Our shops keep asking for a jewellery box for people with a lot of small pieces who are tired of digging through a heap. I want a dressing-table box with a mirror, a divided tray on top and drawers underneath, plus a small travel case that lives in the tray. Closed, keep it within 360 wide, 230 deep and 160 mm high, handles included. With everything open it must still stand on a 450 mm deep table. Empty, no more than 3.5 kg. It sits in ordinary bedrooms and should feel soft inside and out, with no raw board on show.

Each level holds about 1 kg, and no floor should sag more than 1 mm. The tray needs at least six small compartments and room to lay chains out 170 mm long. The mirror should be at least 250 x 150 mm and stay by itself, leaning 5 to 25 degrees past upright, without the empty box tipping. Drawers must open 100 mm without dropping out. The drawer pulls and whatever stops the mirror should survive a 50 N tug. One finger should open the box without lifting it off the table. Closed up for a journey, the travel case has to fit in 100 x 90 x 65 mm and keep its contents apart in a handbag.

We'd make 10,000 a year and need to be under 20 euros ex works, packing aside. We're an ordinary box and leather-goods workshop: cutting, gluing, sewing, woodworking and some print. Moulders, metal stampers and casters, glass cutters and hardware dealers are all within reach.

**Design reasoning**

**What the brief fixes**

The height limit sets the number of levels. A tray and two drawers come to 143 mm closed. A third drawer at the same 42 mm pitch would make 185 mm, and the limit is 160. So there are three levels with 10 N in each. The other loads are the 50 N tugs and a box tipped forward while it is carried, with both full drawers leaning on whatever closes the front.

**Closing the front**

Bare drawer fronts would need a catch each, and their pulls would stick out. Two doors would hang sideways from their hinges. I choose one flap, hinged at the bottom, that lies on the table when open. One clasp on the lid then locks everything: its bar reaches 4 mm below the flap's top edge, or 3.5 mm if the hinge lets the flap sit 0.5 mm low. The drawer faces stand 11 mm back, which leaves room for the pulls.

The open flap reaches 124.5 mm forward and the open lid about 57 mm behind the box. Together with the carcass that takes 375 mm of table.

**Board, and how thick**

A moulded shell needs large tools and would still have to be covered. MDF takes glue, stays flat and suits the price. With 12 mm boards for the sides, back, base and flap, the box would gain 0.85 kg and reach about 3.7 kg. They are 6 mm instead. The lid is 9 mm because it has to swallow the mirror.

The outside is 0.5 mm bonded leather and the inside suede-like fabric. Outer edges are rounded 1.5 mm so that the leather folds over them, and most turn-ins are 10 mm. Nobody can reach into a drawer bay once the carcass is glued, so the walls, floors and roofs of the bays are covered and lined while they lie flat.

**Hinges without metal**

Screws in the edge of a 6 mm board tend to split it, and a long metal hinge costs money. Lid and flap each turn on two plies, one of fabric and one of leather. The flap's fabric runs on over the whole base as the lower drawer's runway. It lies 1.5 mm below that drawer's underside on the flap, and a 6 mm ramp leads a removed drawer back up.

**Mirror and stay**

The glass is 304 x 184 x 2 mm, on foam tape in a 3 mm recess, 0.5 mm below the leather rim. Raw MDF would show at the bottom of the 1 mm gap along three of its edges, so the recess floor needs a 2 mm border of grey edge paint there, which isn't in the model yet. The tape starts 2.5 mm in and sticks to clean board. A ribbon with 168 mm free stops the lid at 103 degrees. A metal stay would need screws in the thin wall and would stand in the tray. The ribbon passes through a slot and is glued to the lid's outer face, so a tug shears the glue: 50 N over 35 x 6 mm is 0.24 MPa. The lower end is glued to the side board and stapled.

**Opening with one finger**

The empty box weighs about 28 N, so its front lifts at about 14 N. Two magnet pairs hold the lid with an estimated 6.5 N, and half the lid's weight adds 3.5 N, so the finger needs about 10 N. Two more pairs hold the flap up with an estimated 3.5 N while the lid is open.

**Tray and travel case**

Two main dividers leave a 187 mm middle bay for chains, with three cells 54.5 mm wide on each side. Two cross dividers split the middle into channels 43 and 37 mm wide and an 82 mm rear bay. The travel case lies open there, 79 mm deep over its lapped corners, and folds in half on a fabric spine. One half has four cells. The other has a sunk leaf held by small magnets with an estimated 2.5 N. They are meant to keep it from spilling when turned over, which a trial with a filled case has to show. The leaf's 1 mm top sheet fills the joint between the rims and closes the cells, but for 0.5 mm over the lower of their two dividers.

**Drawers**

Metal runners would eat into the price and the width. Each drawer slides on fabric, with 0.75 mm of play at each side and 1 mm above. Strips under the tray floor and the shelf between the drawers keep them from tipping. With the upper drawer out, the strips, the roof between them and the top 5.5 mm of the wall behind would show bare MDF. So the roof is lined, the wall's lining runs up to it, and the strips are wrapped. Their cores are 3 mm wide and 4.5 mm high; with 0.5 mm of fabric above and below, that makes 5.5 mm and leaves the drawer its 1 mm. An empty drawer of 0.33 kg should slide at about 1.6 N, taking a friction coefficient of 0.5. The pull is a leather tab under a plate, whose two posts are screwed from behind through the drawer front.

**Making it at 10,000 a year**

Boards with grooves or pockets are routed, and plain ones are sawn. Grooves are 3 mm deep in the 6 mm boards, with 0.2 mm for glue. Leather, fabric, card, foam and felt are cut on steel-rule dies, which are cheap enough to have one per shape. The clasp and pull plates are zinc die castings, plated; casting gives the plate its posts in one piece, and both have draft and are tapped afterwards. Mirror, magnets, screws and staple are bought.

**Order of assembly**

Magnets go into the sides and flap, and these are wrapped; the sides, back, shelf and the underside of the tray floor are lined. The two strips are wrapped and glued under the tray floor. The flap is hinged to the base. Back, shelf, tray floor and rail join the base, the sides close on them, and felt covers the underside. The border of the lid's recess floor is to be painted. The lid gets its magnets, ribbon, padding, leather and clasp, and is then hinged to the back. The ribbon's lower end is fixed, then the tray lining, dividers and mirror go in. Drawers and travel case are built separately and put in last.

**Check against the brief**

- Closed size: met, 320 x 206 x 143 mm with clasp and hinge leather; 360 x 230 x 160 mm is allowed.
- Table depth: met, 375 of 450 mm.
- Mass: met by calculation. About 2.6 litres of MDF at 0.75 kg/l is 2.0 kg, glass 0.28 kg, the rest about 0.6 kg: 2.9 kg, against a limit of 3.5 kg. That is over my own aim of 2.5 kg.
- Soft, with no raw board on show: not met yet. Leather, fabric or felt covers the boards, also above and behind the upper drawer. Only the bottom of the 1 mm gap along three edges of the mirror is still bare MDF in the model, and must get its border of paint.
- Sag: 10 N on a 3 mm floor spanning 170 mm gives 0.3 mm. Creep may bring it to an estimated 0.8 mm; to be tested. The shelf under the upper drawer is free along its front edge and needs the same test.
- Compartments and chains: met, six side cells where six are asked, and 187 mm for chains of 170 mm.
- Mirror size and angle: met, 304 x 184 mm for at least 250 x 150 mm, and 13 degrees past upright, between 5 and 25.
- Tipping: met. The lid's 0.7 kg acts 28 mm behind the rear edge, the other 2.2 kg about 95 mm in front of it.
- Drawer opening: met. At 115 mm out, 15 mm more than asked, 49 mm is still held.
- 50 N tugs: to be tested. With 50 N in the ribbon, its glue on the side board sees about 0.5 MPa without the staple, or about three times that if the tug is at the lid's front edge. The MDF under the pull's two screw heads sees 2.2 MPa.
- One-finger opening: to be tested, since the magnet force is an estimate.
- Travel case: met on size, about 90 x 79 x 55 mm folded, within 100 x 90 x 65 mm. Magnets alone hold it shut, with an estimated 15 N; to be tested in a bag. Keeping the contents apart isn't shown: the same test needs fine chains, which might slip through the 0.5 mm over the lower divider; if they do, that divider must be 0.5 mm higher.
- Cost: not costed, so the 20 euros aren't shown. Fabric hinges, no runners, thin MDF and only two cast shapes serve it, but the bought parts and the hours of wrapping and gluing have to be priced before release.

Some weak spots stay open. The drawers have no outward stop and come right out if pulled too far; the buyer has to be asked whether to add one. The pull screws are countersunk straight into 4 mm MDF, and need a backing plate if the tug test pulls them in. The travel case's leaf is hinged on only 3 mm of glued rim and wants a peel test; should it peel, the glued strip must be wider. There are no ring rolls.

design.py (build123d, millimetres) builds the pieces and their assembly, and ends with product, the parts list, where each made piece names the folder of its shop programs. Its other words: bodies: what moves as one, the first standing still; joins: how the copies of a body hold; joints: a tree, each at 0 in the pose drawn; holds_by: the pair that keeps a setting, or hand, or load; loose: taken away before the rest moves; stops: copies that meet at the end of a range; cables: drawn only; order: each copy with the way it comes from, and how far; show: about six seconds of the product at work; comes_out: pulls right out; flexes: a piece that bends as the hinge; slings: cloth or cord fast to two bodies; bends: pressed aside as the other moves; in_place: wound, tied or threaded where it sits; carries: the load of its use; yearly: how many are made in a year; spec: the ratings, loads, sizes and flows of such a product. Part 1 of 2:

FILE: design.py
"""Jewellery box of wrapped board: mirror lid, tray with a travel case, two drawers, fold-down front."""
from collections import namedtuple
from math import asin, atan2, cos, degrees, hypot, pi, radians, sin, tan

from build123d import *


# Stock and joints
SKIN, LINER, FELT = 0.5, 1, 2  # skived bonded leather and suede fabric; backed lining; underside
THICK, WALL, THIN, FLOOR, CARD = 9, 6, 4, 3, 3  # MDF boards and greyboard cores
EASE, TURN, MITRE = 1.5, 10, 0.1  # rounding of wrapped edges, turn-in of the leather, half a corner seam
LAP, CORNER_LAP = 25, 6  # glued length of a hinge ply, and of the leather round a corner of the travel case
HOUSING, REBATE, PLAY = 3, 1.5, 0.2  # depth in thick and in thin boards, and room for glue
CUTTER_R, RUNOUT, OPEN = 1.5, 2, 3  # a groove's corners; how far it runs past its board, and out past an edge
LIP = THIN - REBATE

# Magnets, unlike poles facing: 6.5 N on the lid, 3.5 N on the flap, 15 N on the case, 2.5 N on its leaf
MAGNET_L, MAGNET_W, MAGNET_T, DISC_D = 20, 4, 3, 4
MAGNET_X, FLAP_WEB = (-50, 50), 2.5  # in the lid's rim, and under so much board in the flap's top edge
CATCH_Z, CATCH_Y = 105, 4.5  # in the flap's ends, and so far behind the sides' front edges
CASE_MAGNET_Y, DISC_Y = (-14, 14), (-18, 18)
MAGNET_ROOM = MAGNET_L / 2 + CUTTER_R

# Carcass: x from the middle, y back from the front edges of the sides, z up from the table
WIDTH, DEPTH, HEIGHT = 320, 193, 132
PITCH, SETBACK, RAIL_TOP = 42, 11, 130  # from level to level; the drawer faces
RAMP = 6  # leads the lower drawer up from the base's nose
SHELF_Y, KICKER_Y, KICKER_H = 20, 22, 4.5  # lined shelf and wrapped kickers lie 1 over the drawers, and keep them from tipping
MAIN_X, CROSS_Y, DIVIDER_H = 95.5, (61, 102), 30
CROWN, STEP = 1, 1  # a sleeve's round top stands over its core; cross dividers lie lower than the main ones
OUTER = WIDTH / 2 - SKIN
INNER = OUTER - WALL
CLEAR, TONGUE = INNER - SKIN, INNER + HOUSING
REAR, FOOT, TOP = DEPTH - SKIN, FELT + SKIN, HEIGHT - SKIN
BACK_Y, BACK_TOP, BASE_TOP = REAR - WALL, TOP - 2 * SKIN, FOOT + WALL
SHELF_Z = BASE_TOP + PITCH - THIN
RAIL_Y, RAIL_Z = SKIN + TURN, BASE_TOP + 2 * PITCH + 2 * SKIN
KICKER_X, KICKER_Z = CLEAR - SKIN - FLOOR / 2, RAIL_Z - SKIN - KICKER_H  # under the roof's lining
TRAY_Z, TRAY_FRONT, TRAY_REAR = RAIL_Z + FLOOR + LINER, RAIL_Y + THIN + SKIN + LINER, BACK_Y - SKIN
TRAY_Y, SLEEVE = (TRAY_FRONT + TRAY_REAR) / 2, CARD + 2 * SKIN

# Flap, lying open
FLAP_GAP, FLAP_BORDER, FLAP_NECK = 1, 4.5, 3  # at the hinge; leather round the liner; where the liner narrows
PLY_LAP = 12  # the hinge's leather ply on the bare board
FLAP_T = WALL + 2 * SKIN
FLAP_L = TOP - FLAP_T - FLAP_GAP
FLAP_AXIS = (0, -SKIN / 2, FLAP_T + SKIN / 2)
FLAP_MAGNET_Y, FLAP_CATCH_Y = SKIN - FLAP_L + FLAP_WEB, FLAP_T + FLAP_GAP - CATCH_Z
CATCH_X = [side * (INNER + MAGNET_W / 2) for side in (-1, 1)]
NOSE_DROP, PLY_W = BASE_TOP - FLAP_T, 2 * (OUTER - TURN)

# Lid: y from its heel to the front edge, z out of the inner face
LID_ANGLE, RIM, BEVEL, GLASS_PLAY = 103, 6, 5, 1  # the mirror lies sunk inside the rim
PAD, GLASS, TAPE, BAND_LAP = 1, 2, 1, 15  # padding, mirror, its foam tape, and the hinge band's lap under it
RIBBON_W, RIBBON_UP, RIBBON_Y = 6, 113, 92  # it leaves the lid so far up, and meets the wall so far back
RIBBON_T, RIBBON_R, RIBBON_LAP, SLOT_L = 0.3, 0.5, 35, 24  # it runs through a slot, and is glued on the lid's outer face
JOG_AT, JOG, RIBBON_TAIL = 23.5, 2, 44  # from the wall's top, it steps off the turn-in and is glued and stapled to the board
STAPLE_W, STAPLE_L, STAPLE_WIRE, STAPLE_AT = 12.8, 6, (0.95, 0.65), 35.5  # type 80/6, both legs through the ribbon
CLASP_W, TANG_W, BAR_T, BAR_GAP, BAR_R = 68, 66, 3.5, 1.5, 1.2
BAR_H, TANG_L, TANG_T = 14, 24, 3
LID_L = DEPTH + SKIN + FLAP_T
CLASP_SCREWS = [(x, LID_L - 13) for x in (-24, 24)]  # under the mirror
SCREW_D, SCREW_HEAD, SCREW_HOLE, TAP_DRILL = 2, 4.5, 2.4, 1.6  # ISO 10642 M2, set with thread lock
DRAFT, CAST_R = 2, 0.6
HEEL, CREASE_R = SKIN, 3  # the lid turns about the outside of its leather ply, which then lets it shut; the fabric ply arches over that fold
LID_AXIS, LID_IN, LEAN = (0, DEPTH + HEEL, TOP), -2 * SKIN, radians(LID_ANGLE)
LID_OUT, RECESS = LID_IN - THICK, TAPE + GLASS
RECESS_X, RECESS_Y = OUTER - RIM, (SKIN + RIM, LID_L - SKIN - RIM)
MIRROR_Y = (LID_L + SKIN) / 2
STAY_RUN = (DEPTH + HEEL - (HEEL + RIBBON_UP) * cos(LEAN) - RIBBON_Y, (HEEL + RIBBON_UP) * sin(LEAN))
STAY = pi - LEAN - atan2(STAY_RUN[1], STAY_RUN[0])  # between ribbon and lid
FOLD_Z = LID_OUT - RIBBON_T / 2
FOLD_Y, RIBBON_L = RIBBON_UP - FOLD_Z / tan(STAY), hypot(*STAY_RUN) - FOLD_Z / sin(STAY)  # from the fold to the wall's top
SLOT_X, SLOT_Y = SKIN - CLEAR, FOLD_Y + RIBBON_W / sin(STAY) / 2 + RUNOUT

# Drawer: y back from its face, z up from its underside
DRAWER_H, DRAWER_PLAY, DRAWER_DIVIDER_H = 36, 0.75, 28.5
PLATE_W, PLATE_H, PLATE_T, PULL_Z = 33, 10.5, 2.5, 22
POST_X, POST_D, POST_L, POST_THREAD, POST_DRILLED = (-11, 11), 4, 5.5, 5.7, 6.5
STITCHES, STITCH_IN, THREAD_D = 12, 2, 0.4
DRAWER_W, DRAWER_D, FACE_T = 2 * (CLEAR - DRAWER_PLAY), TRAY_REAR - SETBACK, THIN + 2 * SKIN
BOX_W, BOX_D, BOX_H = DRAWER_W - 2 * SKIN, DRAWER_D - FACE_T - 2 * SKIN, DRAWER_H - 2 * SKIN
BOX_Y = (FACE_T + DRAWER_D) / 2

# Travel case: each half about the middle of its underside; the leaf is its inner cover, and lies sunk on a rest
CASE_D, CASE_GAP, CASE_X = 77, 2, 5
CASE_H, LEAF_CARD, LEAF_PLAY = 26, 1.5, 0.5
CASE_W, CASE_Y = CASE_D + 2 * THIN, (CROSS_Y[1] + SLEEVE / 2 + TRAY_REAR) / 2
CASE_PITCH, CASE_RIM, CASE_FLOOR = CASE_W + 2 * SKIN + CASE_GAP, CASE_H + 2 * SKIN, FLOOR + 2 * SKIN
ROOM_W, ROOM_D = (size - 2 * THIN - 4 * SKIN for size in (CASE_W, CASE_D))
LEAF_W, LEAF_D = (size - 2 * (LEAF_PLAY + SKIN) for size in (ROOM_W, ROOM_D))
LEAF_Z = CASE_RIM - SKIN - LEAF_CARD
REST_X, REST_TOP = (THICK - ROOM_W) / 2 - SKIN, LEAF_Z - 2 * SKIN


def centred(length, width):
    return -length / 2, -width / 2, length / 2, width / 2


def mirrored(x0, y0, x1, y1, *depth):
    return -x1, y0, -x0, y1, *depth


def pair(*pocket):
    return [pocket, mirrored(*pocket)]


def on_lid(y, z):
    """A point of the open lid, from its hinge."""
    return -(HEEL + y) * cos(LEAN) - z * sin(LEAN), (HEEL + y) * sin(LEAN) - z * cos(LEAN)


# Boards: outline (x0, y0, x1, y1); pockets (x0, y0, x1, y1, depth; negative from below)
Board = namedtuple("Board", "outline thick pockets holes eased", defaults=((), (), False))
LEVELS = [(FOOT - OPEN, BASE_TOP + PLAY), (SHELF_Z, SHELF_Z + THIN + PLAY), (RAIL_Z, RAIL_Z + FLOOR + PLAY)]
SHOULDER = (CLEAR, TOP - TURN - RUNOUT, TONGUE + OPEN, TOP + OPEN)  # room for the sides' turn-ins
LEFT_SIDE = Board((SKIN, FOOT, REAR, TOP), WALL, [
    *[(y, z0, REAR + OPEN, z1, HOUSING) for y, (z0, z1) in zip((RAIL_Y, SHELF_Y - RUNOUT, RAIL_Y), LEVELS)],
    (BACK_Y - PLAY, FOOT - OPEN, REAR + OPEN, TOP - TURN, HOUSING),
    (RAIL_Y, RAIL_Z - RUNOUT, RAIL_Y + THIN + PLAY, TOP - TURN, HOUSING),
    (CATCH_Y, CATCH_Z - MAGNET_ROOM, CATCH_Y + MAGNET_T + PLAY, CATCH_Z + MAGNET_ROOM, MAGNET_W)], eased=True)
RIGHT_SIDE = Board(mirrored(*LEFT_SIDE.outline), WALL, [mirrored(*p) for p in LEFT_SIDE.pockets], eased=True)
BACK = Board((-TONGUE, FOOT, TONGUE, BACK_TOP), WALL, [
    *[(-TONGUE - OPEN, z0, TONGUE + OPEN, z1, HOUSING) for z0, z1 in LEVELS], *pair(*SHOULDER, WALL)], eased=True)
BASE = Board((-TONGUE, SKIN, TONGUE, BACK_Y + HOUSING), WALL, [
    (-TONGUE - OPEN, -OPEN, TONGUE + OPEN, SETBACK, NOSE_DROP), *pair(CLEAR, -OPEN, TONGUE + OPEN, RAIL_Y + RUNOUT, WALL)])
SHELF = Board((PLAY - TONGUE, SHELF_Y, TONGUE - PLAY, BACK_Y + HOUSING - PLAY), THIN)
TRAY_FLOOR = Board((PLAY - TONGUE, RAIL_Y + LIP, TONGUE - PLAY, BACK_Y + HOUSING - PLAY), FLOOR)
KICKER = Board((KICKER_Y, KICKER_Z, TRAY_REAR, KICKER_Z + KICKER_H), FLOOR)
RAIL = Board((-TONGUE, RAIL_Z, TONGUE, RAIL_TOP), THIN, [
    (-TONGUE - OPEN, RAIL_Z - OPEN, TONGUE + OPEN, RAIL_Z + FLOOR, REBATE), *pair(*SHOULDER, THIN)], eased=True)
FLAP = Board((-OUTER, SKIN - FLAP_L, OUTER, -SKIN), WALL, [
    *[(x - MAGNET_ROOM, FLAP_MAGNET_Y, x + MAGNET_ROOM, FLAP_MAGNET_Y + MAGNET_T + PLAY, MAGNET_W) for x in MAGNET_X],
    *pair(INNER - PLAY, FLAP_CATCH_Y - MAGNET_ROOM, INNER + MAGNET_W, FLAP_CATCH_Y + MAGNET_ROOM, MAGNET_T)], eased=True)
LID = Board((-OUTER, SKIN, OUTER, LID_L - SKIN), THICK, [
    (-RECESS_X, RECESS_Y[0], RECESS_X, RECESS_Y[1], RECESS),
    (-RECESS_X, RECESS_Y[0], RECESS_X, RECESS_Y[0] + BAND_LAP + RUNOUT, RECESS + SKIN),
    *[(x - MAGNET_ROOM, RECESS_Y[1] - OPEN, x + MAGNET_ROOM, RECESS_Y[1] + MAGNET_W, MAGNET_T) for x in MAGNET_X],
    (SLOT_X - 2 * CUTTER_R - PLAY, SLOT_Y - SLOT_L, SLOT_X, SLOT_Y, RECESS - THICK - SKIN),
    (-TANG_W / 2 - PLAY, LID_L - TANG_L - RUNOUT, TANG_W / 2 + PLAY, LID_L + OPEN, -TANG_T)],
    [(x, y, SCREW_HOLE, SCREW_HEAD, RECESS) for x, y in CLASP_SCREWS], eased=True)
DRAWER_FACE = Board((-BOX_W / 2, SKIN, BOX_W / 2, SKIN + BOX_H), THIN, holes=[(x, PULL_Z, POST_D + PLAY, 0, 0) for x in POST_X])
DRAWER_BACK = Board(DRAWER_FACE.outline, THIN, [
    (-BOX_W / 2 - OPEN, -OPEN, BOX_W / 2 + OPEN, SKIN + FLOOR, REBATE), *pair(BOX_W / 2 - THIN, -OPEN, BOX_W / 2 + OPEN, DRAWER_H + OPEN, REBATE)])
DRAWER_FRONT = DRAWER_BACK._replace(holes=[(x, PULL_Z, SCREW_HOLE, SCREW_HEAD, 0) for x in POST_X])
DRAWER_SIDE = Board((LIP - BOX_D / 2, SKIN, BOX_D / 2 - LIP, SKIN + BOX_H), THIN, [(-BOX_D / 2, -OPEN, BOX_D / 2, SKIN + FLOOR, REBATE)])
DRAWER_FLOOR = Board(centred(BOX_W - 2 * LIP - PLAY, BOX_D - 2 * LIP - PLAY), FLOOR)
CASE_WALL = Board((-CASE_D / 2, SKIN, CASE_D / 2, SKIN + CASE_H), THIN)
CASE_END = CASE_WALL._replace(pockets=[
    *[(y - MAGNET_ROOM, SKIN + CASE_H - MAGNET_T, y + MAGNET_ROOM, CASE_RIM + OPEN, THIN) for y in CASE_MAGNET_Y],
    (THIN - CASE_D / 2 - RUNOUT, -OPEN, CASE_D / 2 - THIN + RUNOUT, SKIN + FLOOR, REBATE)])
CASE_BOTTOM = Board(centred(CASE_D + REBATE, CASE_D - 2 * THIN), FLOOR)
LEAF_REST = Board(((PLAY - ROOM_D) / 2, CASE_FLOOR, (ROOM_D - PLAY) / 2, REST_TOP), THICK)

# Wraps: the face that is covered, and for its front, right, back and left edge the legs of the fold (up, over, down). Turn-ins
Wrap = namedtuple("Wrap", "length width legs radius thick lap", defaults=(SKIN, SKIN, 0))
LEFT_WRAP = Wrap(REAR - SKIN, TOP - FOOT, ([WALL], [WALL], [WALL, TURN], [WALL, TURN]), EASE)
RIGHT_WRAP = LEFT_WRAP._replace(legs=([WALL], [WALL, TURN], [WALL, TURN], [WALL]))
BACK_WRAP = Wrap(2 * INNER, BACK_TOP - FOOT, ([TURN], [], [WALL - EASE], []), EASE)
RAIL_WRAP = Wrap(2 * CLEAR, RAIL_TOP - RAIL_Z, ([TURN], [], [THIN, TURN], []), EASE)
KICKER_WRAP = Wrap(FLOOR, TRAY_REAR - KICKER_Y, ([KICKER_H], [KICKER_H], [], [KICKER_H]))
FLAP_WRAP = Wrap(2 * OUTER, FLAP_L - 2 * SKIN, [[WALL, TURN]] * 4, EASE)
LID_WRAP = Wrap(2 * OUTER, LID_L - 2 * SKIN, [[THICK + PAD, RIM, RECESS]] * 4, EASE)
FACE_WRAP = Wrap(BOX_W, BOX_H, [[THIN, turn] for turn in (TURN, TURN, 2 * TURN, TURN)])  # the pull's screws clamp the upper turn-in
DRAWER_WRAP = Wrap(BOX_W, BOX_D, [[BOX_H, THIN, TURN]] * 4)
CASE_WRAP = Wrap(CASE_W, CASE_D, [[CASE_H, THIN, TURN]] * 4, lap=CORNER_LAP)
LEAF_WRAP = Wrap(LEAF_W, LEAF_D, [[LEAF_CARD, TURN]] * 4)
TRAY_H, ROOM_H = RAIL_TOP - TRAY_Z, CASE_H - CASE_FLOOR
TRAY_LINING = Wrap(2 * (CLEAR - LINER), TRAY_REAR - TRAY_FRONT, ([TRAY_H - STEP], [TRAY_H], [], [TRAY_H]), LINER, LINER)
DRAWER_LINING = Wrap(*(size - 2 * (THIN + SKIN + LINER) for size in (BOX_W, BOX_D)), [[BOX_H - FLOOR - LINER - STEP]] * 4, LINER, LINER)
CASE_LINING = Wrap(ROOM_W + SKIN, ROOM_D, ([ROOM_H], [ROOM_H], [ROOM_H], []))

# Dividers: length, height, halving slots, and whether these open at the top
Divider = namedtuple("Divider", "length height slots from_top", defaults=((), False))
MAIN = Divider(TRAY_LINING.width - PLAY, DIVIDER_H, [y - TRAY_Y for y in CROSS_Y])
CROSS = Divider(TRAY_LINING.length - PLAY, DIVIDER_H - STEP, (-MAIN_X, MAIN_X), True)
DRAWER_DIVIDER = Divider(DRAWER_LINING.width - PLAY, DRAWER_DIVIDER_H)
CASE_MAIN = Divider(ROOM_D - PLAY, CASE_RIM - CASE_FLOOR, [0])
CASE_CROSS = Divider(ROOM_W - PLAY, CASE_MAIN.height - STEP, [0], True)

# Tabs: width, glued leg, free tip, rise of the tip's arc, angle of the tip, thickness
Tab = namedtuple("Tab", "width leg tip arc angle thick")
PULL_TAB = Tab(PLATE_W, PLATE_H, 10, 5, 10, 1.5)
CASE_TAB = Tab(22, 12, 9, 4, 12, 1)
LEAF_TAB = Tab(14, 10, 4.8, 3, 85, SKIN)

# Bands: the middle line (y, z), fold radii, width, thickness, and a flat head (width, length) before the line. Laps
Band = namedtuple("Band", "line radii width thick head", defaults=(SKIN, None))
HALF = SKIN / 2
WALL_FACE, CREASE = TRAY_REAR + HALF - DEPTH - HEEL, HALF / tan(LEAN / 2)
BAND_Y, BAND_Z = RECESS_Y[0] + SKIN + HALF, LID_IN - RECESS - HALF
LID_BAND = Band([(WALL_FACE, TRAY_Z - LINER - TOP), (WALL_FACE, -HALF), (CREASE, -HALF), on_lid(BAND_Y, -HALF), on_lid(BAND_Y, BAND_Z),
                 on_lid(RECESS_Y[0] + BAND_LAP, BAND_Z)], (EASE, CREASE_R, 2 * SKIN, SKIN), 2 * (CLEAR - GLASS_PLAY))
OUTER_BAND = Band([(HALF - HEEL, -LAP), (HALF - HEEL, (HEEL - HALF) * tan(LEAN / 2)), on_lid(-HALF, LID_OUT - PAD + EASE)], [SKIN], LID_BAND.width)
FLAP_BAND = Band([(-FLAP_NECK, FLAP_T + HALF), (SETBACK, FLAP_T + HALF), (SETBACK + RAMP, BASE_TOP + HALF), (TRAY_REAR, BASE_TOP + HALF)],
                 [SKIN] * 2, 2 * CLEAR, head=(WIDTH - 2 * FLAP_BORDER, FLAP_L + FLAP_GAP - FLAP_BORDER - FLAP_NECK))
NOSE_BAND = Band([(-FLAP_GAP, FLAP_T - HALF), (HALF, FLAP_T - HALF), (HALF, FOOT - HALF), (LAP, FOOT - HALF)],
                 [SKIN] * 2, 2 * CLEAR, head=(PLY_W - PLAY, PLY_LAP))
SHELF_BAND = Band([(TRAY_REAR, -HALF), (SHELF_Y - HALF, -HALF), (SHELF_Y - HALF, THIN + HALF), (TRAY_REAR, THIN + HALF)], [SKIN] * 2, 2 * CLEAR)
SPINE_X = (CASE_PITCH - ROOM_W) / 2 - HALF
SPINE = Band([(-SPINE_X, CASE_FLOOR), (-SPINE_X, CASE_RIM + HALF), (SPINE_X, CASE_RIM + HALF), (SPINE_X, REST_TOP + HALF),
              (SPINE_X + THICK, REST_TOP + HALF), (SPINE_X + THICK, CASE_FLOOR)], [SKIN] * 4, ROOM_D)

# Flat pieces
SIDE_LINING = [(RAIL_Y, LEVELS[0][1]), (BACK_Y - PLAY, LEVELS[0][1]), (BACK_Y - PLAY, SHELF_Z), (SHELF_Y - PLAY, SHELF_Z),
               (SHELF_Y - PLAY, LEVELS[1][1]), (BACK_Y - PLAY, LEVELS[1][1]), (BACK_Y - PLAY, RAIL_Z), (RAIL_Y, RAIL_Z)]
BACK_LINING = (2 * CLEAR, PITCH - THIN - 2 * SKIN)
UPPER_BACK_LINING = (2 * CLEAR, PITCH + SKIN)  # up to the tray floor
ROOF_LINING = (2 * CLEAR, TRAY_REAR - RAIL_Y - TURN)  # from the rail cover's turn-in to the back
FLAP_CARD = (PLY_W - PLAY, FLAP_L - SKIN - TURN - PLY_LAP - PLAY)  # fills between the turn-ins, so that the liner is glued all over
UNDERSIDE = (2 * OUTER, REAR - SKIN)
LID_PAD = (LID_WRAP.length - 2 * EASE, LID_WRAP.width - 2 * EASE)
MIRROR = (LID_BAND.width, RECESS_Y[1] - RECESS_Y[0] - 3 * SKIN - 2 * GLASS_PLAY)
MIRROR_TAPE = [size - 2 * GLASS_PLAY for size in MIRROR]
CLASP_SLOT = (TANG_W + 2 * PLAY, TANG_T + PLAY)
LEAF_TOP = (CASE_W / 2 + LEAF_W / 2 + 2 * SKIN, CASE_D + 2 * SKIN)
DISC_NOTCH = (2 * REST_X + LEAF_W + DISC_D, DISC_D + PLAY)  # about the leaf's free edge

LOW = (Align.CENTER, Align.CENTER, Align.MIN)
HIGH = (Align.CENTER, Align.CENTER, Align.MAX)


def board(outline, thick, pockets, holes, eased):
    """A board that lies on z = 0, with eased edges, routed pockets and holes."""
    x0, y0, x1, y1 = outline
    with BuildPart() as part:
        with Locations(((x0 + x1) / 2, (y0 + y1) / 2)):
            Box(x1 - x0, y1 - y0, thick, align=LOW)
        if eased:
            fillet(part.edges().filter_by(Plane.XY), EASE)
        for x0, y0, x1, y1, depth in pockets:
            with BuildSketch(Plane.XY.offset(thick if depth > 0 else 0)), Locations(((x0 + x1) / 2, (y0 + y1) / 2)):
                RectangleRounded(x1 - x0, y1 - y0, CUTTER_R)
            extrude(amount=-depth, mode=Mode.SUBTRACT)
        for x, y, d, head, sunk in holes:
            with Locations((x, y, thick - sunk)):
                CounterSinkHole(d / 2, head / 2, counter_sink_angle=90) if head else Hole(d / 2)
    return part.part


def band(line, radii, width, thick=SKIN, head=None):
    """A strip along x, folded at the corners of its middle line."""
    with BuildPart() as part:
        with BuildSketch(Plane.YZ):
            with BuildLine():
                FilletPolyline(line, radius=[r + thick / 2 for r in radii])
            trace(line_width=thick)
        extrude(amount=width / 2, both=True)
        if head:
            with Locations((0, *line[0])):
                Box(*head, thick, align=(Align.CENTER, Align.MAX, Align.CENTER))
    return part.part


def fold_radii(spec, k):
    """The fold down the inside is a tight one."""
    return [spec.radius, spec.radius, SKIN][:len(spec.legs[k])]


def mitre(spec, k, other):
    """Seen from above: how far edge k is cut back at its corner with another, by the distance in from the board's edge.
    The front and back edges run past the corner and cover the ends of the others, so that no board shows."""
    beside, radius, thick = spec.legs[other], spec.radius, spec.thick
    if not beside:
        return [(-2 * thick, 0), (LAP, 0)]
    past = -thick if k % 2 == 0 and thick == SKIN and not spec.lap else MITRE
    corner = [(-2 * thick, past), (0, past), (radius / 3, radius / 3 + MITRE)]
    if len(beside) == 1:
        return [*corner, (radius, radius + MITRE), (LAP, radius + MITRE)]
    if len(beside) == 2:
        return [*corner, (LAP, LAP + MITRE)]
    rim = beside[1]
    return [*corner, (rim - SKIN, rim - SKIN + MITRE), (rim, rim + radius + MITRE), (LAP, rim + radius + MITRE)]

def flange(spec, k):
    """Folded edge k of a wrap, as if it were the front one."""
    half, reach = (spec.width / 2, spec.length / 2) if k % 2 else (spec.length / 2, spec.width / 2)
    mid = spec.thick / 2
    up, over, down = [*spec.legs[k], 0, 0][:3]
    line = [(spec.radius + spec.thick - reach, -mid), (-reach - mid, -mid), (-reach - mid, up + mid * bool(over)),
            (over + mid * bool(down) - reach, up + mid), (over + mid - reach, up - down)][:len(spec.legs[k]) + 2]
    plan = [[(side * (half - cut), y - reach) for y, cut in mitre(spec, k, other)] for side, other in ((-1, k - 1), (1, k - 3))]
    with BuildPart() as part:
        add(band(line, fold_radii(spec, k), 2 * (half + spec.thick), spec.thick))
        with BuildSketch():
            Polygon(*plan[1], *reversed(plan[0]), align=None)
        extrude(amount=HEIGHT, both=True, mode=Mode.INTERSECT)
        if spec.lap and k % 2:
            corner = half + spec.thick + mid + MITRE
            ear = [(-reach - mid, half - spec.thick), (-reach - mid, corner), (spec.lap - reach, corner)]
            for side in (-1, 1):
                with Locations(Pos(Z=up / 2) * Rot(Y=90 * side)):
                    add(band(ear, [spec.thick], up - 4 * spec.radius, spec.thick))
    return part.part


def wrap(spec):
    """A sheet under z = 0 that is folded up round a board."""
    front, right, back, left = (spec.radius * bool(leg) for leg in spec.legs)
    with BuildPart() as part:
        with Locations(((left - right) / 2, (front - back) / 2)):
            Box(spec.length - left - right, spec.width - front - back, spec.thick, align=HIGH)
        for k in range(4):
            if spec.legs[k]:
                add(flange(spec, k), rotation=(0, 0, 90 * k))
    return part.part


def divider(spec, sleeve=False):
    """A greyboard divider, or the fabric sleeve that is folded over its top edge."""
    with BuildPart() as part:
        with BuildSketch(Plane.YZ):
            if sleeve:
                with BuildLine():
                    mid = (CARD + SKIN) / 2
                    crown = CenterArc((0, -CARD / 2), mid, 0, 180)
                    Line(crown @ 0, (mid, -spec.height))
                    Line(crown @ 1, (-mid, -spec.height))
                trace(line_width=SKIN)
            else:
                with Locations((0, -CROWN)):
                    Rectangle(CARD, spec.height - CROWN, align=(Align.CENTER, Align.MAX))
        extrude(amount=spec.length / 2, both=True)
        for x in spec.slots:
            with Locations((x, 0, 0 if spec.from_top else -spec.height)):
                Box(SLEEVE, 2 * SLEEVE, spec.height + STEP, mode=Mode.SUBTRACT)
    return part.part


def tab_radius(spec):
    return ((spec.width / 2) ** 2 + spec.arc ** 2) / (2 * spec.arc)


def tab_tip(spec):
    """Where the free end of a tab starts."""
    return Pos(Z=2 * spec.thick) * Rot(X=-spec.angle) * Pos(Z=-2 * spec.thick)


def tab(spec):
    """A leather tab: a flat leg toward +y, a fold, and a tip that ends in an arc."""
    side = spec.arc - spec.tip
    with BuildPart() as part:
        Box(spec.width, spec.leg, spec.thick, align=(Align.CENTER, Align.MIN, Align.MIN))
        revolve(part.faces().sort_by(Axis.Y)[0], Axis((0, 0, 2 * spec.thick), (-1, 0, 0)), spec.angle)
        with BuildSketch(tab_tip(spec)):
            with BuildLine():
                Polyline((-spec.width / 2, side), (-spec.width / 2, 0), (spec.width / 2, 0), (spec.width / 2, side))
                ThreePointArc((spec.width / 2, side), (0, -spec.tip), (-spec.width / 2, side))
            make_face()
        extrude(amount=spec.thick, dir=Plane(tab_tip(spec)).z_dir)
    return part.part


def sheet(size, thick):
    with BuildPart() as part:
        Box(*size, thick, align=LOW)
    return part.part


# Carcass
def make_left_side():
    return board(*LEFT_SIDE)


def make_right_side():
    return board(*RIGHT_SIDE)


def make_back():
    return board(*BACK)


def make_base():
    with BuildPart() as part:
        add(board(*BASE))
        with BuildSketch(Plane.YZ):
            Polygon((SETBACK, WALL - NOSE_DROP), (SETBACK + RAMP, WALL), (SETBACK, WALL), align=None)
        extrude(amount=TONGUE, both=True, mode=Mode.SUBTRACT)
    return part.part


def make_shelf():
    return board(*SHELF)


def make_tray_floor():
    return board(*TRAY_FLOOR)


def make_kicker():
    return board(*KICKER)


def make_rail():
    return board(*RAIL)


def make_left_cover():
    return wrap(LEFT_WRAP)


def make_right_cover():
    return wrap(RIGHT_WRAP)


def make_back_cover():
    return wrap(BACK_WRAP)


def make_rail_cover():
    return wrap(RAIL_WRAP)


def make_nose_cover():
    """It comes round the base's nose from below, runs on under the flap's liner, and is the leather ply of the flap's hinge."""
    return band(*NOSE_BAND)


def make_underside():
    return sheet(UNDERSIDE, FELT)


def make_side_lining():
    with BuildPart() as part:
        with BuildSketch():
            Polygon(*SIDE_LINING, align=None)
        extrude(amount=SKIN)
    return part.part


def make_back_lining():
    return sheet(BACK_LINING, SKIN)


def make_upper_back_lining():
    return sheet(UPPER_BACK_LINING, SKIN)


def make_roof_lining():
    return sheet(ROOF_LINING, SKIN)


def make_kicker_cover():
    return wrap(KICKER_WRAP)


def make_shelf_lining():
    return band(*SHELF_BAND)


def make_tray_lining():
    return wrap(TRAY_LINING)


def make_main_divider():
    return divider(MAIN)


def make_main_sleeve():
    return divider(MAIN, sleeve=True)


def make_cross_divider():
    return divider(CROSS)


def make_cross_sleeve():
    return divider(CROSS, sleeve=True)


# Flap
def make_flap_board():
    return board(*FLAP)


def make_flap_cover():
    """The turn-in at the heel is cut away for the hinge's leather ply."""
    with BuildPart() as part:
        add(wrap(FLAP_WRAP))
        with Locations((0, FLAP_WRAP.width / 2, WALL - EASE - SKIN)):
            Box(PLY_W, 2 * LAP, WALL, align=LOW, mode=Mode.SUBTRACT)
    return part.part


def make_flap_card():
    return sheet(FLAP_CARD, SKIN)


def make_flap_liner():
    """It is the inner ply of the flap's hinge, and runs on over the whole base."""
    return band(*FLAP_BAND)


# Lid
def make_lid_board():
    return board(*LID)


def make_lid_pad():
    return sheet(LID_PAD, PAD)


def make_lid_cover():
    with BuildPart() as part:
        add(wrap(LID_WRAP))
        with Locations((0, LID_WRAP.width / 2, PAD + TANG_T / 2)):
            Box(CLASP_SLOT[0], 2 * EASE, CLASP_SLOT[1], mode=Mode.SUBTRACT)
    return part.part


def make_lid_hinge():
    return band(*LID_BAND)


def make_outer_hinge():
    """The leather ply of the lid's hinge, from the back to the lid's heel."""
    return band(*OUTER_BAND)


def make_mirror_tape():
    return sheet(MIRROR_TAPE, TAPE)


def make_mirror():
    with BuildPart() as part:
        Box(*MIRROR, GLASS, align=LOW)
        face = part.faces().sort_by(Axis.Z)[-1]
        chamfer(face.edges(), BEVEL, GLASS / 2, reference=face)
    return part.part


def make_stay_ribbon():
    """A straight tape with slanted ends, folded over onto the lid's outer face, and stepped where it leaves the wall's turn-in."""
    mid = RIBBON_R + RIBBON_T / 2
    end, jog = ((RIBBON_L + past) * sin(STAY) for past in (RIBBON_TAIL, JOG_AT))
    stations = [*[(x, z, mid - z, 0) for x, z in ((-SKIN, end), (-SKIN, jog + JOG), (0, jog))],
                *[(mid - mid * cos(a), mid - mid * sin(a), mid * a, a) for a in (k * pi / 8 for k in range(5))],
                (mid + RIBBON_LAP * sin(STAY), 0, mid * pi / 2 + RIBBON_LAP * sin(STAY), pi / 2)]
    with BuildPart() as part:
        for x, z, run, a in stations:
            with BuildSketch(Plane((x, run / tan(STAY), z), x_dir=(0, 1, 0), z_dir=(sin(a), 0, -cos(a)))):
                Rectangle(RIBBON_W / sin(STAY), RIBBON_T)
        loft(ruled=True)
    return part.part


def make_staple():
    wide, thick = STAPLE_WIRE
    with BuildPart() as part:
        Box(wide, STAPLE_W, STAPLE_L, align=HIGH)
        with Locations((0, 0, -thick)):
            Box(wide, STAPLE_W - 2 * thick, STAPLE_L, align=HIGH, mode=Mode.SUBTRACT)
    return part.part


def make_clasp(tapped=True):
    """A tang that is screwed into the lid, and a bar that hooks over the shut flap."""
    with BuildPart() as part:
        with BuildSketch(), Locations((0, BAR_GAP + BAR_T / 2)):
            RectangleRounded(CLASP_W, BAR_T, BAR_R + CAST_R / 2)
        extrude(amount=BAR_H, taper=DRAFT / 2)
        fillet(part.edges().group_by(Axis.Z)[-1], BAR_R)
        with BuildSketch(), Locations((0, (BAR_GAP + BAR_T / 2 - TANG_L) / 2)):
            RectangleRounded(TANG_W, TANG_L + BAR_GAP + BAR_T / 2, CAST_R)
        extrude(amount=TANG_T, taper=DRAFT)
        fillet(part.edges().filter_by(Axis.X).filter_by_position(Axis.Z, TANG_T - 0.1, TANG_T + 0.1).sort_by(Axis.Y)[-1], CAST_R)
        if tapped:
            with Locations([(x, y - LID_L) for x, y in CLASP_SCREWS]):
                Hole(SCREW_D / 2)
    return part.part


def make_magnet():
    return sheet((MAGNET_L, MAGNET_W), MAGNET_T)


def make_leaf_magnet():
    with BuildPart() as part:
        Cylinder(DISC_D / 2, LEAF_CARD, align=LOW)
        chamfer(part.edges().filter_by(GeomType.CIRCLE), 0.15)
    return part.part


def make_screw(length):
    with BuildPart() as part:
        Cylinder(SCREW_D / 2, length, align=HIGH)
        Cone(SCREW_D / 2, SCREW_HEAD / 2, (SCREW_HEAD - SCREW_D) / 2, align=HIGH)
        with BuildSketch():
            RegularPolygon(0.65, 6, major_radius=False)
        extrude(amount=-0.8, mode=Mode.SUBTRACT)
    return part.part


# Drawers
def make_drawer_front():
    return board(*DRAWER_FRONT)


def make_drawer_back():
    return board(*DRAWER_BACK)


def make_drawer_side():
    return board(*DRAWER_SIDE)


def make_drawer_floor():
    return board(*DRAWER_FLOOR)


def make_drawer_cover():
    with BuildPart() as part:
        add(wrap(DRAWER_WRAP))
        with Locations(Plane.XZ.offset(BOX_D / 2)), Locations([(x, PULL_Z - SKIN) for x in POST_X]):
            Cylinder(POST_D / 2, 2 * SKIN, mode=Mode.SUBTRACT)
    return part.part


def make_drawer_lining():
    return wrap(DRAWER_LINING)


def make_drawer_divider():
    return divider(DRAWER_DIVIDER)


def make_drawer_sleeve():
    return divider(DRAWER_DIVIDER, sleeve=True)


def make_drawer_face():
    return board(*DRAWER_FACE)


def make_face_cover():
    with BuildPart() as part:
        add(wrap(FACE_WRAP))
        with Locations([(x, PULL_Z - DRAWER_H / 2) for x in POST_X]):
            Hole((POST_D + PLAY) / 2)
    return part.part


def make_pull_tab():
    with BuildPart() as part:
        add(tab(PULL_TAB))
        with Locations([(x, PLATE_H / 2) for x in POST_X]):
            Hole((POST_D + PLAY) / 2)
    return part.part


def make_pull_plate(tapped=True):
    with BuildPart() as part:
        with BuildSketch():
            RectangleRounded(PLATE_W, PLATE_H, 2 * CAST_R)
        extrude(amount=PLATE_T, taper=DRAFT)
        fillet(part.edges().group_by(Axis.Z)[-1], CAST_R)
        with BuildSketch(), Locations([(x, 0) for x in POST_X]):
            Circle(POST_D / 2)
        extrude(amount=-POST_L, taper=DRAFT / 2)
        if tapped:
            with Locations([(x, 0, -POST_L) for x in POST_X]):
                Hole(SCREW_D / 2, POST_THREAD)
                Hole(TAP_DRILL / 2, POST_DRILLED)
    return part.part


# Travel case
def make_case_wall():
    return board(*CASE_WALL)


def make_case_end():
    return board(*CASE_END)


def make_case_bottom():
    return board(*CASE_BOTTOM)


def make_case_cover():
    return wrap(CASE_WRAP)


def make_case_lining():
    return wrap(CASE_LINING)


def make_case_spine():
    """It joins the halves, and goes on down over the leaf's rest."""
    return band(*SPINE)


def make_case_main_divider():
    return divider(CASE_MAIN)


def make_case_main_sleeve():
    return divider(CASE_MAIN, sleeve=True)


def make_case_cross_divider():
    return divider(CASE_CROSS)


def make_case_cross_sleeve():
    return divider(CASE_CROSS, sleeve=True)


def make_case_tab():
    return tab(CASE_TAB)


def make_leaf_rest():
    with BuildPart() as part:
        add(board(*LEAF_REST))
        with Locations([Location((y, REST_TOP, THICK / 2), (-90, 0, 0)) for y in DISC_Y]):
            Hole((DISC_D + PLAY / 2) / 2, LEAF_CARD)
    return part.part


def make_leaf_card():
    with BuildPart() as part:
        Box(LEAF_W, LEAF_D, LEAF_CARD, align=LOW)
        with Locations([(-LEAF_W / 2, y) for y in DISC_Y]):
            Box(*DISC_NOTCH, LEAF_CARD, align=LOW, mode=Mode.SUBTRACT)
    return part.part


def make_leaf_cover():
    return wrap(LEAF_WRAP)


def make_leaf_hinge():
    """The leaf's top. It is glued to the end wall as its hinge, and fills the joint between the rims of the shut case."""
    return sheet(LEAF_TOP, LINER)


def make_leaf_tab():
    return tab(LEAF_TAB)


# Places
def at_each(places, *pieces):
    return [place * piece for place in places for piece in pieces]


LEFT_AT, RIGHT_AT = (Pos(X=side * OUTER) * Rot(Z=-90 * side) * Rot(X=90) for side in (-1, 1))
BACK_AT = Pos(Y=REAR) * Rot(X=90)
LID_AT = Location(LID_AXIS, (180 - LID_ANGLE, 0, 0)) * Pos(Y=HEEL)

RIBBON_AT = LID_AT * Pos(RIBBON_T / 2 - CLEAR, FOLD_Y, FOLD_Z)
STAPLE_PLACE = RIBBON_AT * Rot(X=-degrees(STAY)) * Pos(RIBBON_T / 2 - SKIN + STAPLE_WIRE[1], -RIBBON_L - STAPLE_AT) * Rot(Y=90)
DRAWERS = [Pos(0, SETBACK, BASE_TOP + SKIN + k * PITCH) for k in range(2)]

PULL_AT = Pos(0, 0, PULL_Z - PLATE_H / 2) * Rot(X=90)
LEFT_HALF, RIGHT_HALF = HALVES = [Location((CASE_X + side * CASE_PITCH / 2, CASE_Y, TRAY_Z), (0, 0, 90 - 90 * side)) for side in (-1, 1)]
UPRIGHT = Rot(X=90) * Rot(Y=180)  # a board's worked face looks toward +y
ALONG = Rot(Z=90) * Rot(X=90)  # toward +x
MAINS = [Location((x, TRAY_Y, TRAY_Z + MAIN.height), (0, 0, 90)) for x in (-MAIN_X, MAIN_X)]
CROSSES = [Pos(0, y, TRAY_Z + CROSS.height) for y in CROSS_Y]
IN_DRAWERS = [at * Location((0, BOX_Y, SKIN + FLOOR + LINER + DRAWER_DIVIDER.height), (0, 0, 90)) for at in DRAWERS]
CASE_MAIN_AT = LEFT_HALF * Location((0, 0, CASE_FLOOR + CASE_MAIN.height), (0, 0, 90))
CASE_CROSS_AT = LEFT_HALF * Pos(Z=CASE_FLOOR + CASE_CROSS.height)

if __name__ == "__main__":
    magnet, disc, case_wall = make_magnet(), make_leaf_magnet(), make_case_wall()
    assembly = Compound(children=[
        LEFT_AT * make_left_side(),  # Left side-1
        RIGHT_AT * make_right_side(),  # Right side-1
        BACK_AT * make_back(),  # Back-1
        Pos(Z=FOOT) * make_base(),  # Base-1
        Pos(Z=SHELF_Z) * make_shelf(),  # Shelf-1
        Pos(Z=RAIL_Z) * make_tray_floor(),  # Tray floor-1
        Pos(0, (RAIL_Y + TURN + TRAY_REAR) / 2, RAIL_Z - SKIN) * make_roof_lining(),  # Roof lining-1
        *[Pos(X=x - FLOOR / 2) * ALONG * make_kicker() for x in (-KICKER_X, KICKER_X)],  # Kicker
        *[Pos(x, (KICKER_Y + TRAY_REAR) / 2, KICKER_Z) * make_kicker_cover() for x in (-KICKER_X, KICKER_X)],  # Kicker cover
        Pos(Y=RAIL_Y) * UPRIGHT * make_rail(),  # Rail-1
        Pos(0, RAIL_Y, (RAIL_Z + RAIL_TOP) / 2) * UPRIGHT * make_rail_cover(),  # Rail cover-1
        make_nose_cover(),  # Nose cover-1
        LEFT_AT * Pos(DEPTH / 2, (FOOT + TOP) / 2) * make_left_cover(),  # Left cover-1
        RIGHT_AT * Pos(-DEPTH / 2, (FOOT + TOP) / 2) * make_right_cover(),  # Right cover-1
        BACK_AT * Pos(0, (FOOT + BACK_TOP) / 2) * make_back_cover(),  # Back cover-1
        Pos(Y=DEPTH / 2) * make_underside(),  # Underside-1
        *[Pos(X=x) * ALONG * make_side_lining() for x in (-INNER, CLEAR)],  # Side lining
        DRAWERS[0] * Pos(0, DRAWER_D, BACK_LINING[1] / 2) * UPRIGHT * make_back_lining(),  # Back lining-1
        DRAWERS[1] * Pos(0, DRAWER_D, UPPER_BACK_LINING[1] / 2) * UPRIGHT * make_upper_back_lining(),  # Upper back lining-1
        Pos(Z=SHELF_Z) * make_shelf_lining(),  # Shelf lining-1
        Pos(0, TRAY_Y, TRAY_Z) * make_tray_lining(),  # Tray lining-1
        *at_each(MAINS, make_main_divider()),  # Main divider
        *at_each(MAINS, make_main_sleeve()),  # Main sleeve
        *at_each(CROSSES, make_cross_divider()),  # Cross divider
        *at_each(CROSSES, make_cross_sleeve()),  # Cross sleeve
        Pos(0, -FLAP_GAP, SKIN) * make_flap_board(),  # Flap board-1
        Pos(0, -FLAP_GAP - FLAP_L / 2, SKIN) * make_flap_cover(),  # Flap cover-1
        Pos(0, -FLAP_GAP - PLY_LAP - FLAP_CARD[1] / 2, SKIN + WALL) * make_flap_card(),  # Flap card-1
        make_flap_liner(),  # Flap liner-1
        *[Pos(x, FLAP_MAGNET_Y - FLAP_GAP, SKIN + WALL - MAGNET_W / 2) * UPRIGHT * magnet for x in MAGNET_X],  # Magnet
        *[Location((x, FLAP_CATCH_Y - FLAP_GAP, SKIN + WALL - MAGNET_T), (0, 0, 90)) * magnet for x in CATCH_X],  # Magnet
        *[Location((x, CATCH_Y, CATCH_Z), (-90, 0, 90)) * magnet for x in CATCH_X],  # Magnet
        LID_AT * Pos(Z=LID_OUT) * make_lid_board(),  # Lid board-1
        LID_AT * Pos(0, LID_L / 2, LID_OUT - PAD) * make_lid_pad(),  # Lid pad-1
        LID_AT * Pos(0, LID_L / 2, LID_OUT - PAD) * make_lid_cover(),  # Lid cover-1
        *[LID_AT * Pos(x, RECESS_Y[1] + MAGNET_W / 2, LID_IN - MAGNET_T) * magnet for x in MAGNET_X],  # Magnet
        LID_AT * Pos(0, LID_L, LID_OUT) * make_clasp(),  # Clasp-1
        *[LID_AT * Pos(x, y, LID_IN - RECESS) * make_screw(6) for x, y in CLASP_SCREWS],  # Clasp screw
        Pos(LID_AXIS) * make_lid_hinge(),  # Lid hinge-1
        Pos(LID_AXIS) * make_outer_hinge(),  # Outer hinge-1
        RIBBON_AT * make_stay_ribbon(),  # Stay ribbon-1
        STAPLE_PLACE * make_staple(),  # Staple-1
        LID_AT * Pos(0, MIRROR_Y, LID_IN - RECESS) * make_mirror_tape(),  # Mirror tape-1
        LID_AT * Pos(0, MIRROR_Y, LID_IN - GLASS) * make_mirror(),  # Mirror-1
        *at_each(DRAWERS, Pos(Y=BOX_Y - BOX_D / 2) * UPRIGHT * make_drawer_front()),  # Drawer front
        *at_each(DRAWERS, Pos(Y=BOX_Y + BOX_D / 2) * Rot(X=90) * make_drawer_back()),  # Drawer back
        *[at * Pos(Y=BOX_Y) * Rot(Z=a) * Pos(Y=BOX_W / 2) * Rot(X=90) * make_drawer_side() for at in DRAWERS for a in (90, -90)],  # Drawer side
        *at_each(DRAWERS, Pos(0, BOX_Y, SKIN) * make_drawer_floor()),  # Drawer floor
        *at_each(DRAWERS, Pos(0, BOX_Y, SKIN) * make_drawer_cover()),  # Drawer cover
        *at_each(DRAWERS, Pos(0, BOX_Y, SKIN + FLOOR + LINER) * make_drawer_lining()),  # Drawer lining
        *at_each(IN_DRAWERS, make_drawer_divider()),  # Drawer divider
        *at_each(IN_DRAWERS, make_drawer_sleeve()),  # Drawer sleeve
        *at_each(DRAWERS, Pos(Y=SKIN) * UPRIGHT * make_drawer_face()),  # Drawer face
        *at_each(DRAWERS, Pos(0, SKIN, DRAWER_H / 2) * UPRIGHT * make_face_cover()),  # Face cover
        *at_each(DRAWERS, PULL_AT * make_pull_tab()),  # Pull tab
        *at_each(DRAWERS, PULL_AT * Pos(0, PLATE_H / 2, PULL_TAB.thick) * make_pull_plate()),  # Pull plate
        *[at * Pos(x, FACE_T + SKIN + THIN, PULL_Z) * UPRIGHT * make_screw(10) for at in DRAWERS for x in POST_X],  # Pull screw
        *[at * Rot(Z=a) * Pos(Y=y / 2) * Rot(X=90) * case_wall for at in HALVES for a, y in ((0, CASE_D), (90, CASE_W), (180, CASE_D))],  # Case wall
        *at_each(HALVES, Rot(Z=-90) * Pos(Y=CASE_W / 2) * Rot(X=90) * make_case_end()),  # Case end
        *at_each(HALVES, Pos(REBATE / 2, 0, SKIN) * make_case_bottom()),  # Case bottom
        *at_each(HALVES, *[Location(((CASE_W - THIN) / 2, y, SKIN + CASE_H - MAGNET_T), (0, 0, 90)) * magnet for y in CASE_MAGNET_Y]),  # Magnet
        *at_each(HALVES, Pos(Z=SKIN) * make_case_cover()),  # Case cover
        *at_each(HALVES, Pos(-SKIN / 2, 0, CASE_FLOOR) * make_case_lining()),  # Case lining
        Location((CASE_X, CASE_Y, TRAY_Z), (0, 0, -90)) * make_case_spine(),  # Case spine-1
        CASE_MAIN_AT * make_case_main_divider(),  # Case main divider-1
        CASE_MAIN_AT * make_case_main_sleeve(),  # Case main sleeve-1
        CASE_CROSS_AT * make_case_cross_divider(),  # Case cross divider-1
        CASE_CROSS_AT * make_case_cross_sleeve(),  # Case cross sleeve-1
        LEFT_HALF * Pos(CASE_W / 2 + SKIN, 0, CASE_H - CASE_TAB.tip) * Rot(Y=90) * Rot(Z=-90) * make_case_tab(),  # Case tab-1
        RIGHT_HALF * Pos(X=REST_X - THICK / 2) * ALONG * make_leaf_rest(),  # Leaf rest-1
        *[RIGHT_HALF * Pos(REST_X, y, z) * disc for z in (REST_TOP - LEAF_CARD, LEAF_Z) for y in DISC_Y],  # Leaf magnet
        RIGHT_HALF * Pos(Z=LEAF_Z) * make_leaf_card(),  # Leaf card-1
        RIGHT_HALF * Pos(Z=LEAF_Z) * make_leaf_cover(),  # Leaf cover-1
        RIGHT_HALF * Pos((CASE_W - LEAF_W) / 4, 0, CASE_RIM) * make_leaf_hinge(),  # Leaf hinge-1
        RIGHT_HALF * Location((-LEAF_W / 2, 0, CASE_RIM), (0, 0, -90)) * make_leaf_tab(),  # Leaf tab-1
    ])


def made(material, finish, *names):
    return {name: {"folder": name.lower().replace(" ", "_"), "material": material, "finish": finish} for name in names}


def copies(name, *numbers):
    return [f"{name}-{n}" for n in numbers]


def each(n, *names):
    return [f"{name}-{n}" for name in names]


def glue(first, *others):
    return [[first, other, "glue"] for other in others]


def put(way, travel, *names):
    return [{"put": [name], "from": list(way), "travel": travel} for name in names]


def wrapped(name):
    return {"put": [name], "in_place": "wrapped"}  # glued on and folded over the edges


X, Y, Z = Vector(1, 0, 0), Vector(0, 1, 0), Vector(0, 0, 1)
LID_Y, LID_Z = Plane(LID_AT).y_dir, Plane(LID_AT).z_dir
GREY, PALE = "#a2a2a3", "#d9dbd8"


def drawer_copies(n):
    return [*each(n, "Drawer front", "Drawer back", "Drawer floor", "Drawer cover", "Drawer lining", "Drawer divider", "Drawer sleeve",
                  "Drawer face", "Face cover", "Pull tab", "Pull plate"), *copies("Drawer side", 2 * n - 1, 2 * n), *copies("Pull screw", 2 * n - 1, 2 * n)]


def drawer_joins(n):
    front, back, floor, cover, lining, core, sleeve, face, face_cover, _, _, left, right, _, _ = drawer_copies(n)
    return [*glue(front, left, right), *glue(back, left, right), *glue(floor, front, back, left, right, lining),
            *glue(cover, floor, front, back, left, right, lining), *glue(sleeve, core, lining), *glue(face_cover, face, cover)]


def drawer_steps(n):
    front, back, floor, cover, lining, core, sleeve, face, face_cover, pull, plate, left, right, *screws = drawer_copies(n)
    return [{"group": f"face {n}", "steps": [{"put": [face]}, wrapped(face_cover)]},
            {"group": f"divider {n}", "steps": [{"put": [core]}, *put(Z, 40, sleeve)]},
            {"group": f"drawer {n}", "steps": [
                {"put": [floor]}, *put(Z, 40, left, right), *put(-Y, 20, front), *put(Y, 20, back), wrapped(cover),
                *put(-Y, 20, f"@face {n}", pull, plate), *put(Y, 20, *screws), *put(Z, 40, lining, f"@divider {n}")]}]


def half_copies(n):
    return [*each(n, "Case bottom", "Case end", "Case cover", "Case lining"), *copies("Magnet", 7 + 2 * n, 8 + 2 * n),
            *copies("Case wall", 3 * n - 2, 3 * n - 1, 3 * n)]


def half_joins(n):
    bottom, end, cover, lining, magnet, twin, *walls = half_copies(n)
    return [*glue(bottom, end, *walls, lining), *glue(end, magnet, twin, walls[0], walls[2]), *glue(walls[1], walls[0], walls[2]),
            *glue(cover, bottom, end, *walls, lining)]


def half_steps(n):
    bottom, end, cover, lining, magnet, twin, *walls = half_copies(n)
    return [{"put": [bottom]}, *put(Z, 30, *walls, end, magnet, twin), wrapped(cover), *put(Z, 30, lining)]


def side_steps(side, n, inward):
    return {"group": f"{side} side", "steps": [
        {"put": [f"{side} side-1"]}, *put(inward, 10, f"Magnet-{4 + n}"), wrapped(f"{side} cover-1"), *put(inward, 10, f"Side lining-{n}")]}


def sleeved(name, n):
    return {"group": f"{name} {n}", "steps": [{"put": [f"{name} divider-{n}"]}, *put(Z, 40, f"{name} sleeve-{n}")]}


def stitches(body, at):
    """The thread that runs in and out along the round edge of a pull tab."""
    radius = tab_radius(PULL_TAB)
    sweep = degrees(asin((PULL_TAB.width / 2 - STITCH_IN) / (radius - STITCH_IN)))
    centre = at * PULL_AT * tab_tip(PULL_TAB) * Pos(Y=radius - PULL_TAB.tip)
    spots = [centre * Rot(Z=sweep * (k / STITCHES - 1)) * Pos(0, STITCH_IN - radius, PULL_TAB.thick - THREAD_D * (1 - k % 2))
             for k in range(2 * STITCHES + 1)]
    return [[body, spot.position, Plane(spot).x_dir] for spot in spots]


DRAWER_NAMES = ("lower drawer", "upper drawer")
HOUSED = each(1, "Back", "Base", "Shelf", "Tray floor", "Rail")
product = {
    "name": "Jewellery box with mirror lid, two drawers and fold-down front",
    "yearly": 10000,
    "pieces": {
        **made("MDF", "MDF", "Left side", "Right side", "Back", "Base", "Shelf", "Tray floor", "Kicker", "Rail", "Flap board", "Lid board",
               "Drawer front", "Drawer back", "Drawer side", "Drawer floor", "Drawer face", "Case wall", "Case end", "Case bottom", "Leaf rest"),
        **made("leather", f"{GREY} leather", "Left cover", "Right cover", "Back cover", "Rail cover", "Nose cover", "Flap cover", "Lid cover",
               "Outer hinge", "Face cover", "Pull tab", "Case cover", "Case tab", "Leaf tab"),
        **made("fabric", f"{PALE} fabric", "Side lining", "Back lining", "Upper back lining", "Roof lining", "Kicker cover",
               "Shelf lining", "Tray lining", "Main sleeve", "Cross sleeve",
               "Flap liner", "Lid hinge", "Drawer lining", "Drawer sleeve", "Case lining", "Case spine", "Case main sleeve",
               "Case cross sleeve", "Leaf cover", "Leaf hinge"),
        **made("fabric", f"{GREY} fabric", "Drawer cover"),
        **made("fabric", "#c2c4c6 fabric", "Stay ribbon"),
        **made("card", "card", "Main divider", "Cross divider", "Drawer divider", "Case main divider", "Case cross divider", "Leaf card", "Flap card"),
        **made("felt", "grey felt", "Underside"),
        **made("foam", "white foam", "Lid pad", "Mirror tape"),  # the tape is sticky on both faces
        "Clasp": {"folder": "clasp", "material": "zinc", "finish": "nickel", "threads": [
            {"male": False, "d": SCREW_D, "pitch": 0.4, "from": [x, y - LID_L, TANG_T], "to": [x, y - LID_L, 0]} for x, y in CLASP_SCREWS]},
        "Pull plate": {"folder": "pull_plate", "material": "zinc", "finish": "nickel"},
        "Mirror": {"bought": "bevelled mirror 304 x 184 x 2", "material": "glass", "finish": "chrome", "grams": 275},  # silvered
        "Magnet": {"bought": "neodymium block magnet 20 x 4 x 3 N42", "finish": "nickel", "grams": 1.8},
        "Leaf magnet": {"bought": "MAGNET 4x1.5"},
        "Staple": {"bought": "upholstery staple type 80, 12.8 x 6", "finish": "zinc steel", "grams": 0.1},
        "Clasp screw": {"bought": "ISO10642 M2x6"},
        "Pull screw": {"bought": "ISO10642 M2x10"},
    },
    "bodies": {
        "carcass": ["Base-1"],
        "lid": [*each(1, "Lid board", "Lid pad", "Lid cover", "Clasp", "Mirror tape", "Mirror"),
                *copies("Magnet", 7, 8), *copies("Clasp screw", 1, 2)],
        "flap": [*each(1, "Flap board", "Flap cover", "Flap card"), *copies("Magnet", 1, 2, 3, 4)],
        "lower drawer": drawer_copies(1),
        "upper drawer": drawer_copies(2),
        "case": [*half_copies(2), "Case spine-1", "Leaf rest-1", *copies("Leaf magnet", 1, 2)],
        "case top": [*half_copies(1), *each(1, "Case main divider", "Case main sleeve", "Case cross divider", "Case cross sleeve", "Case tab")],
        "leaf": [*each(1, "Leaf card", "Leaf cover", "Leaf tab", "Leaf hinge"), *copies("Leaf magnet", 3, 4)],
    },
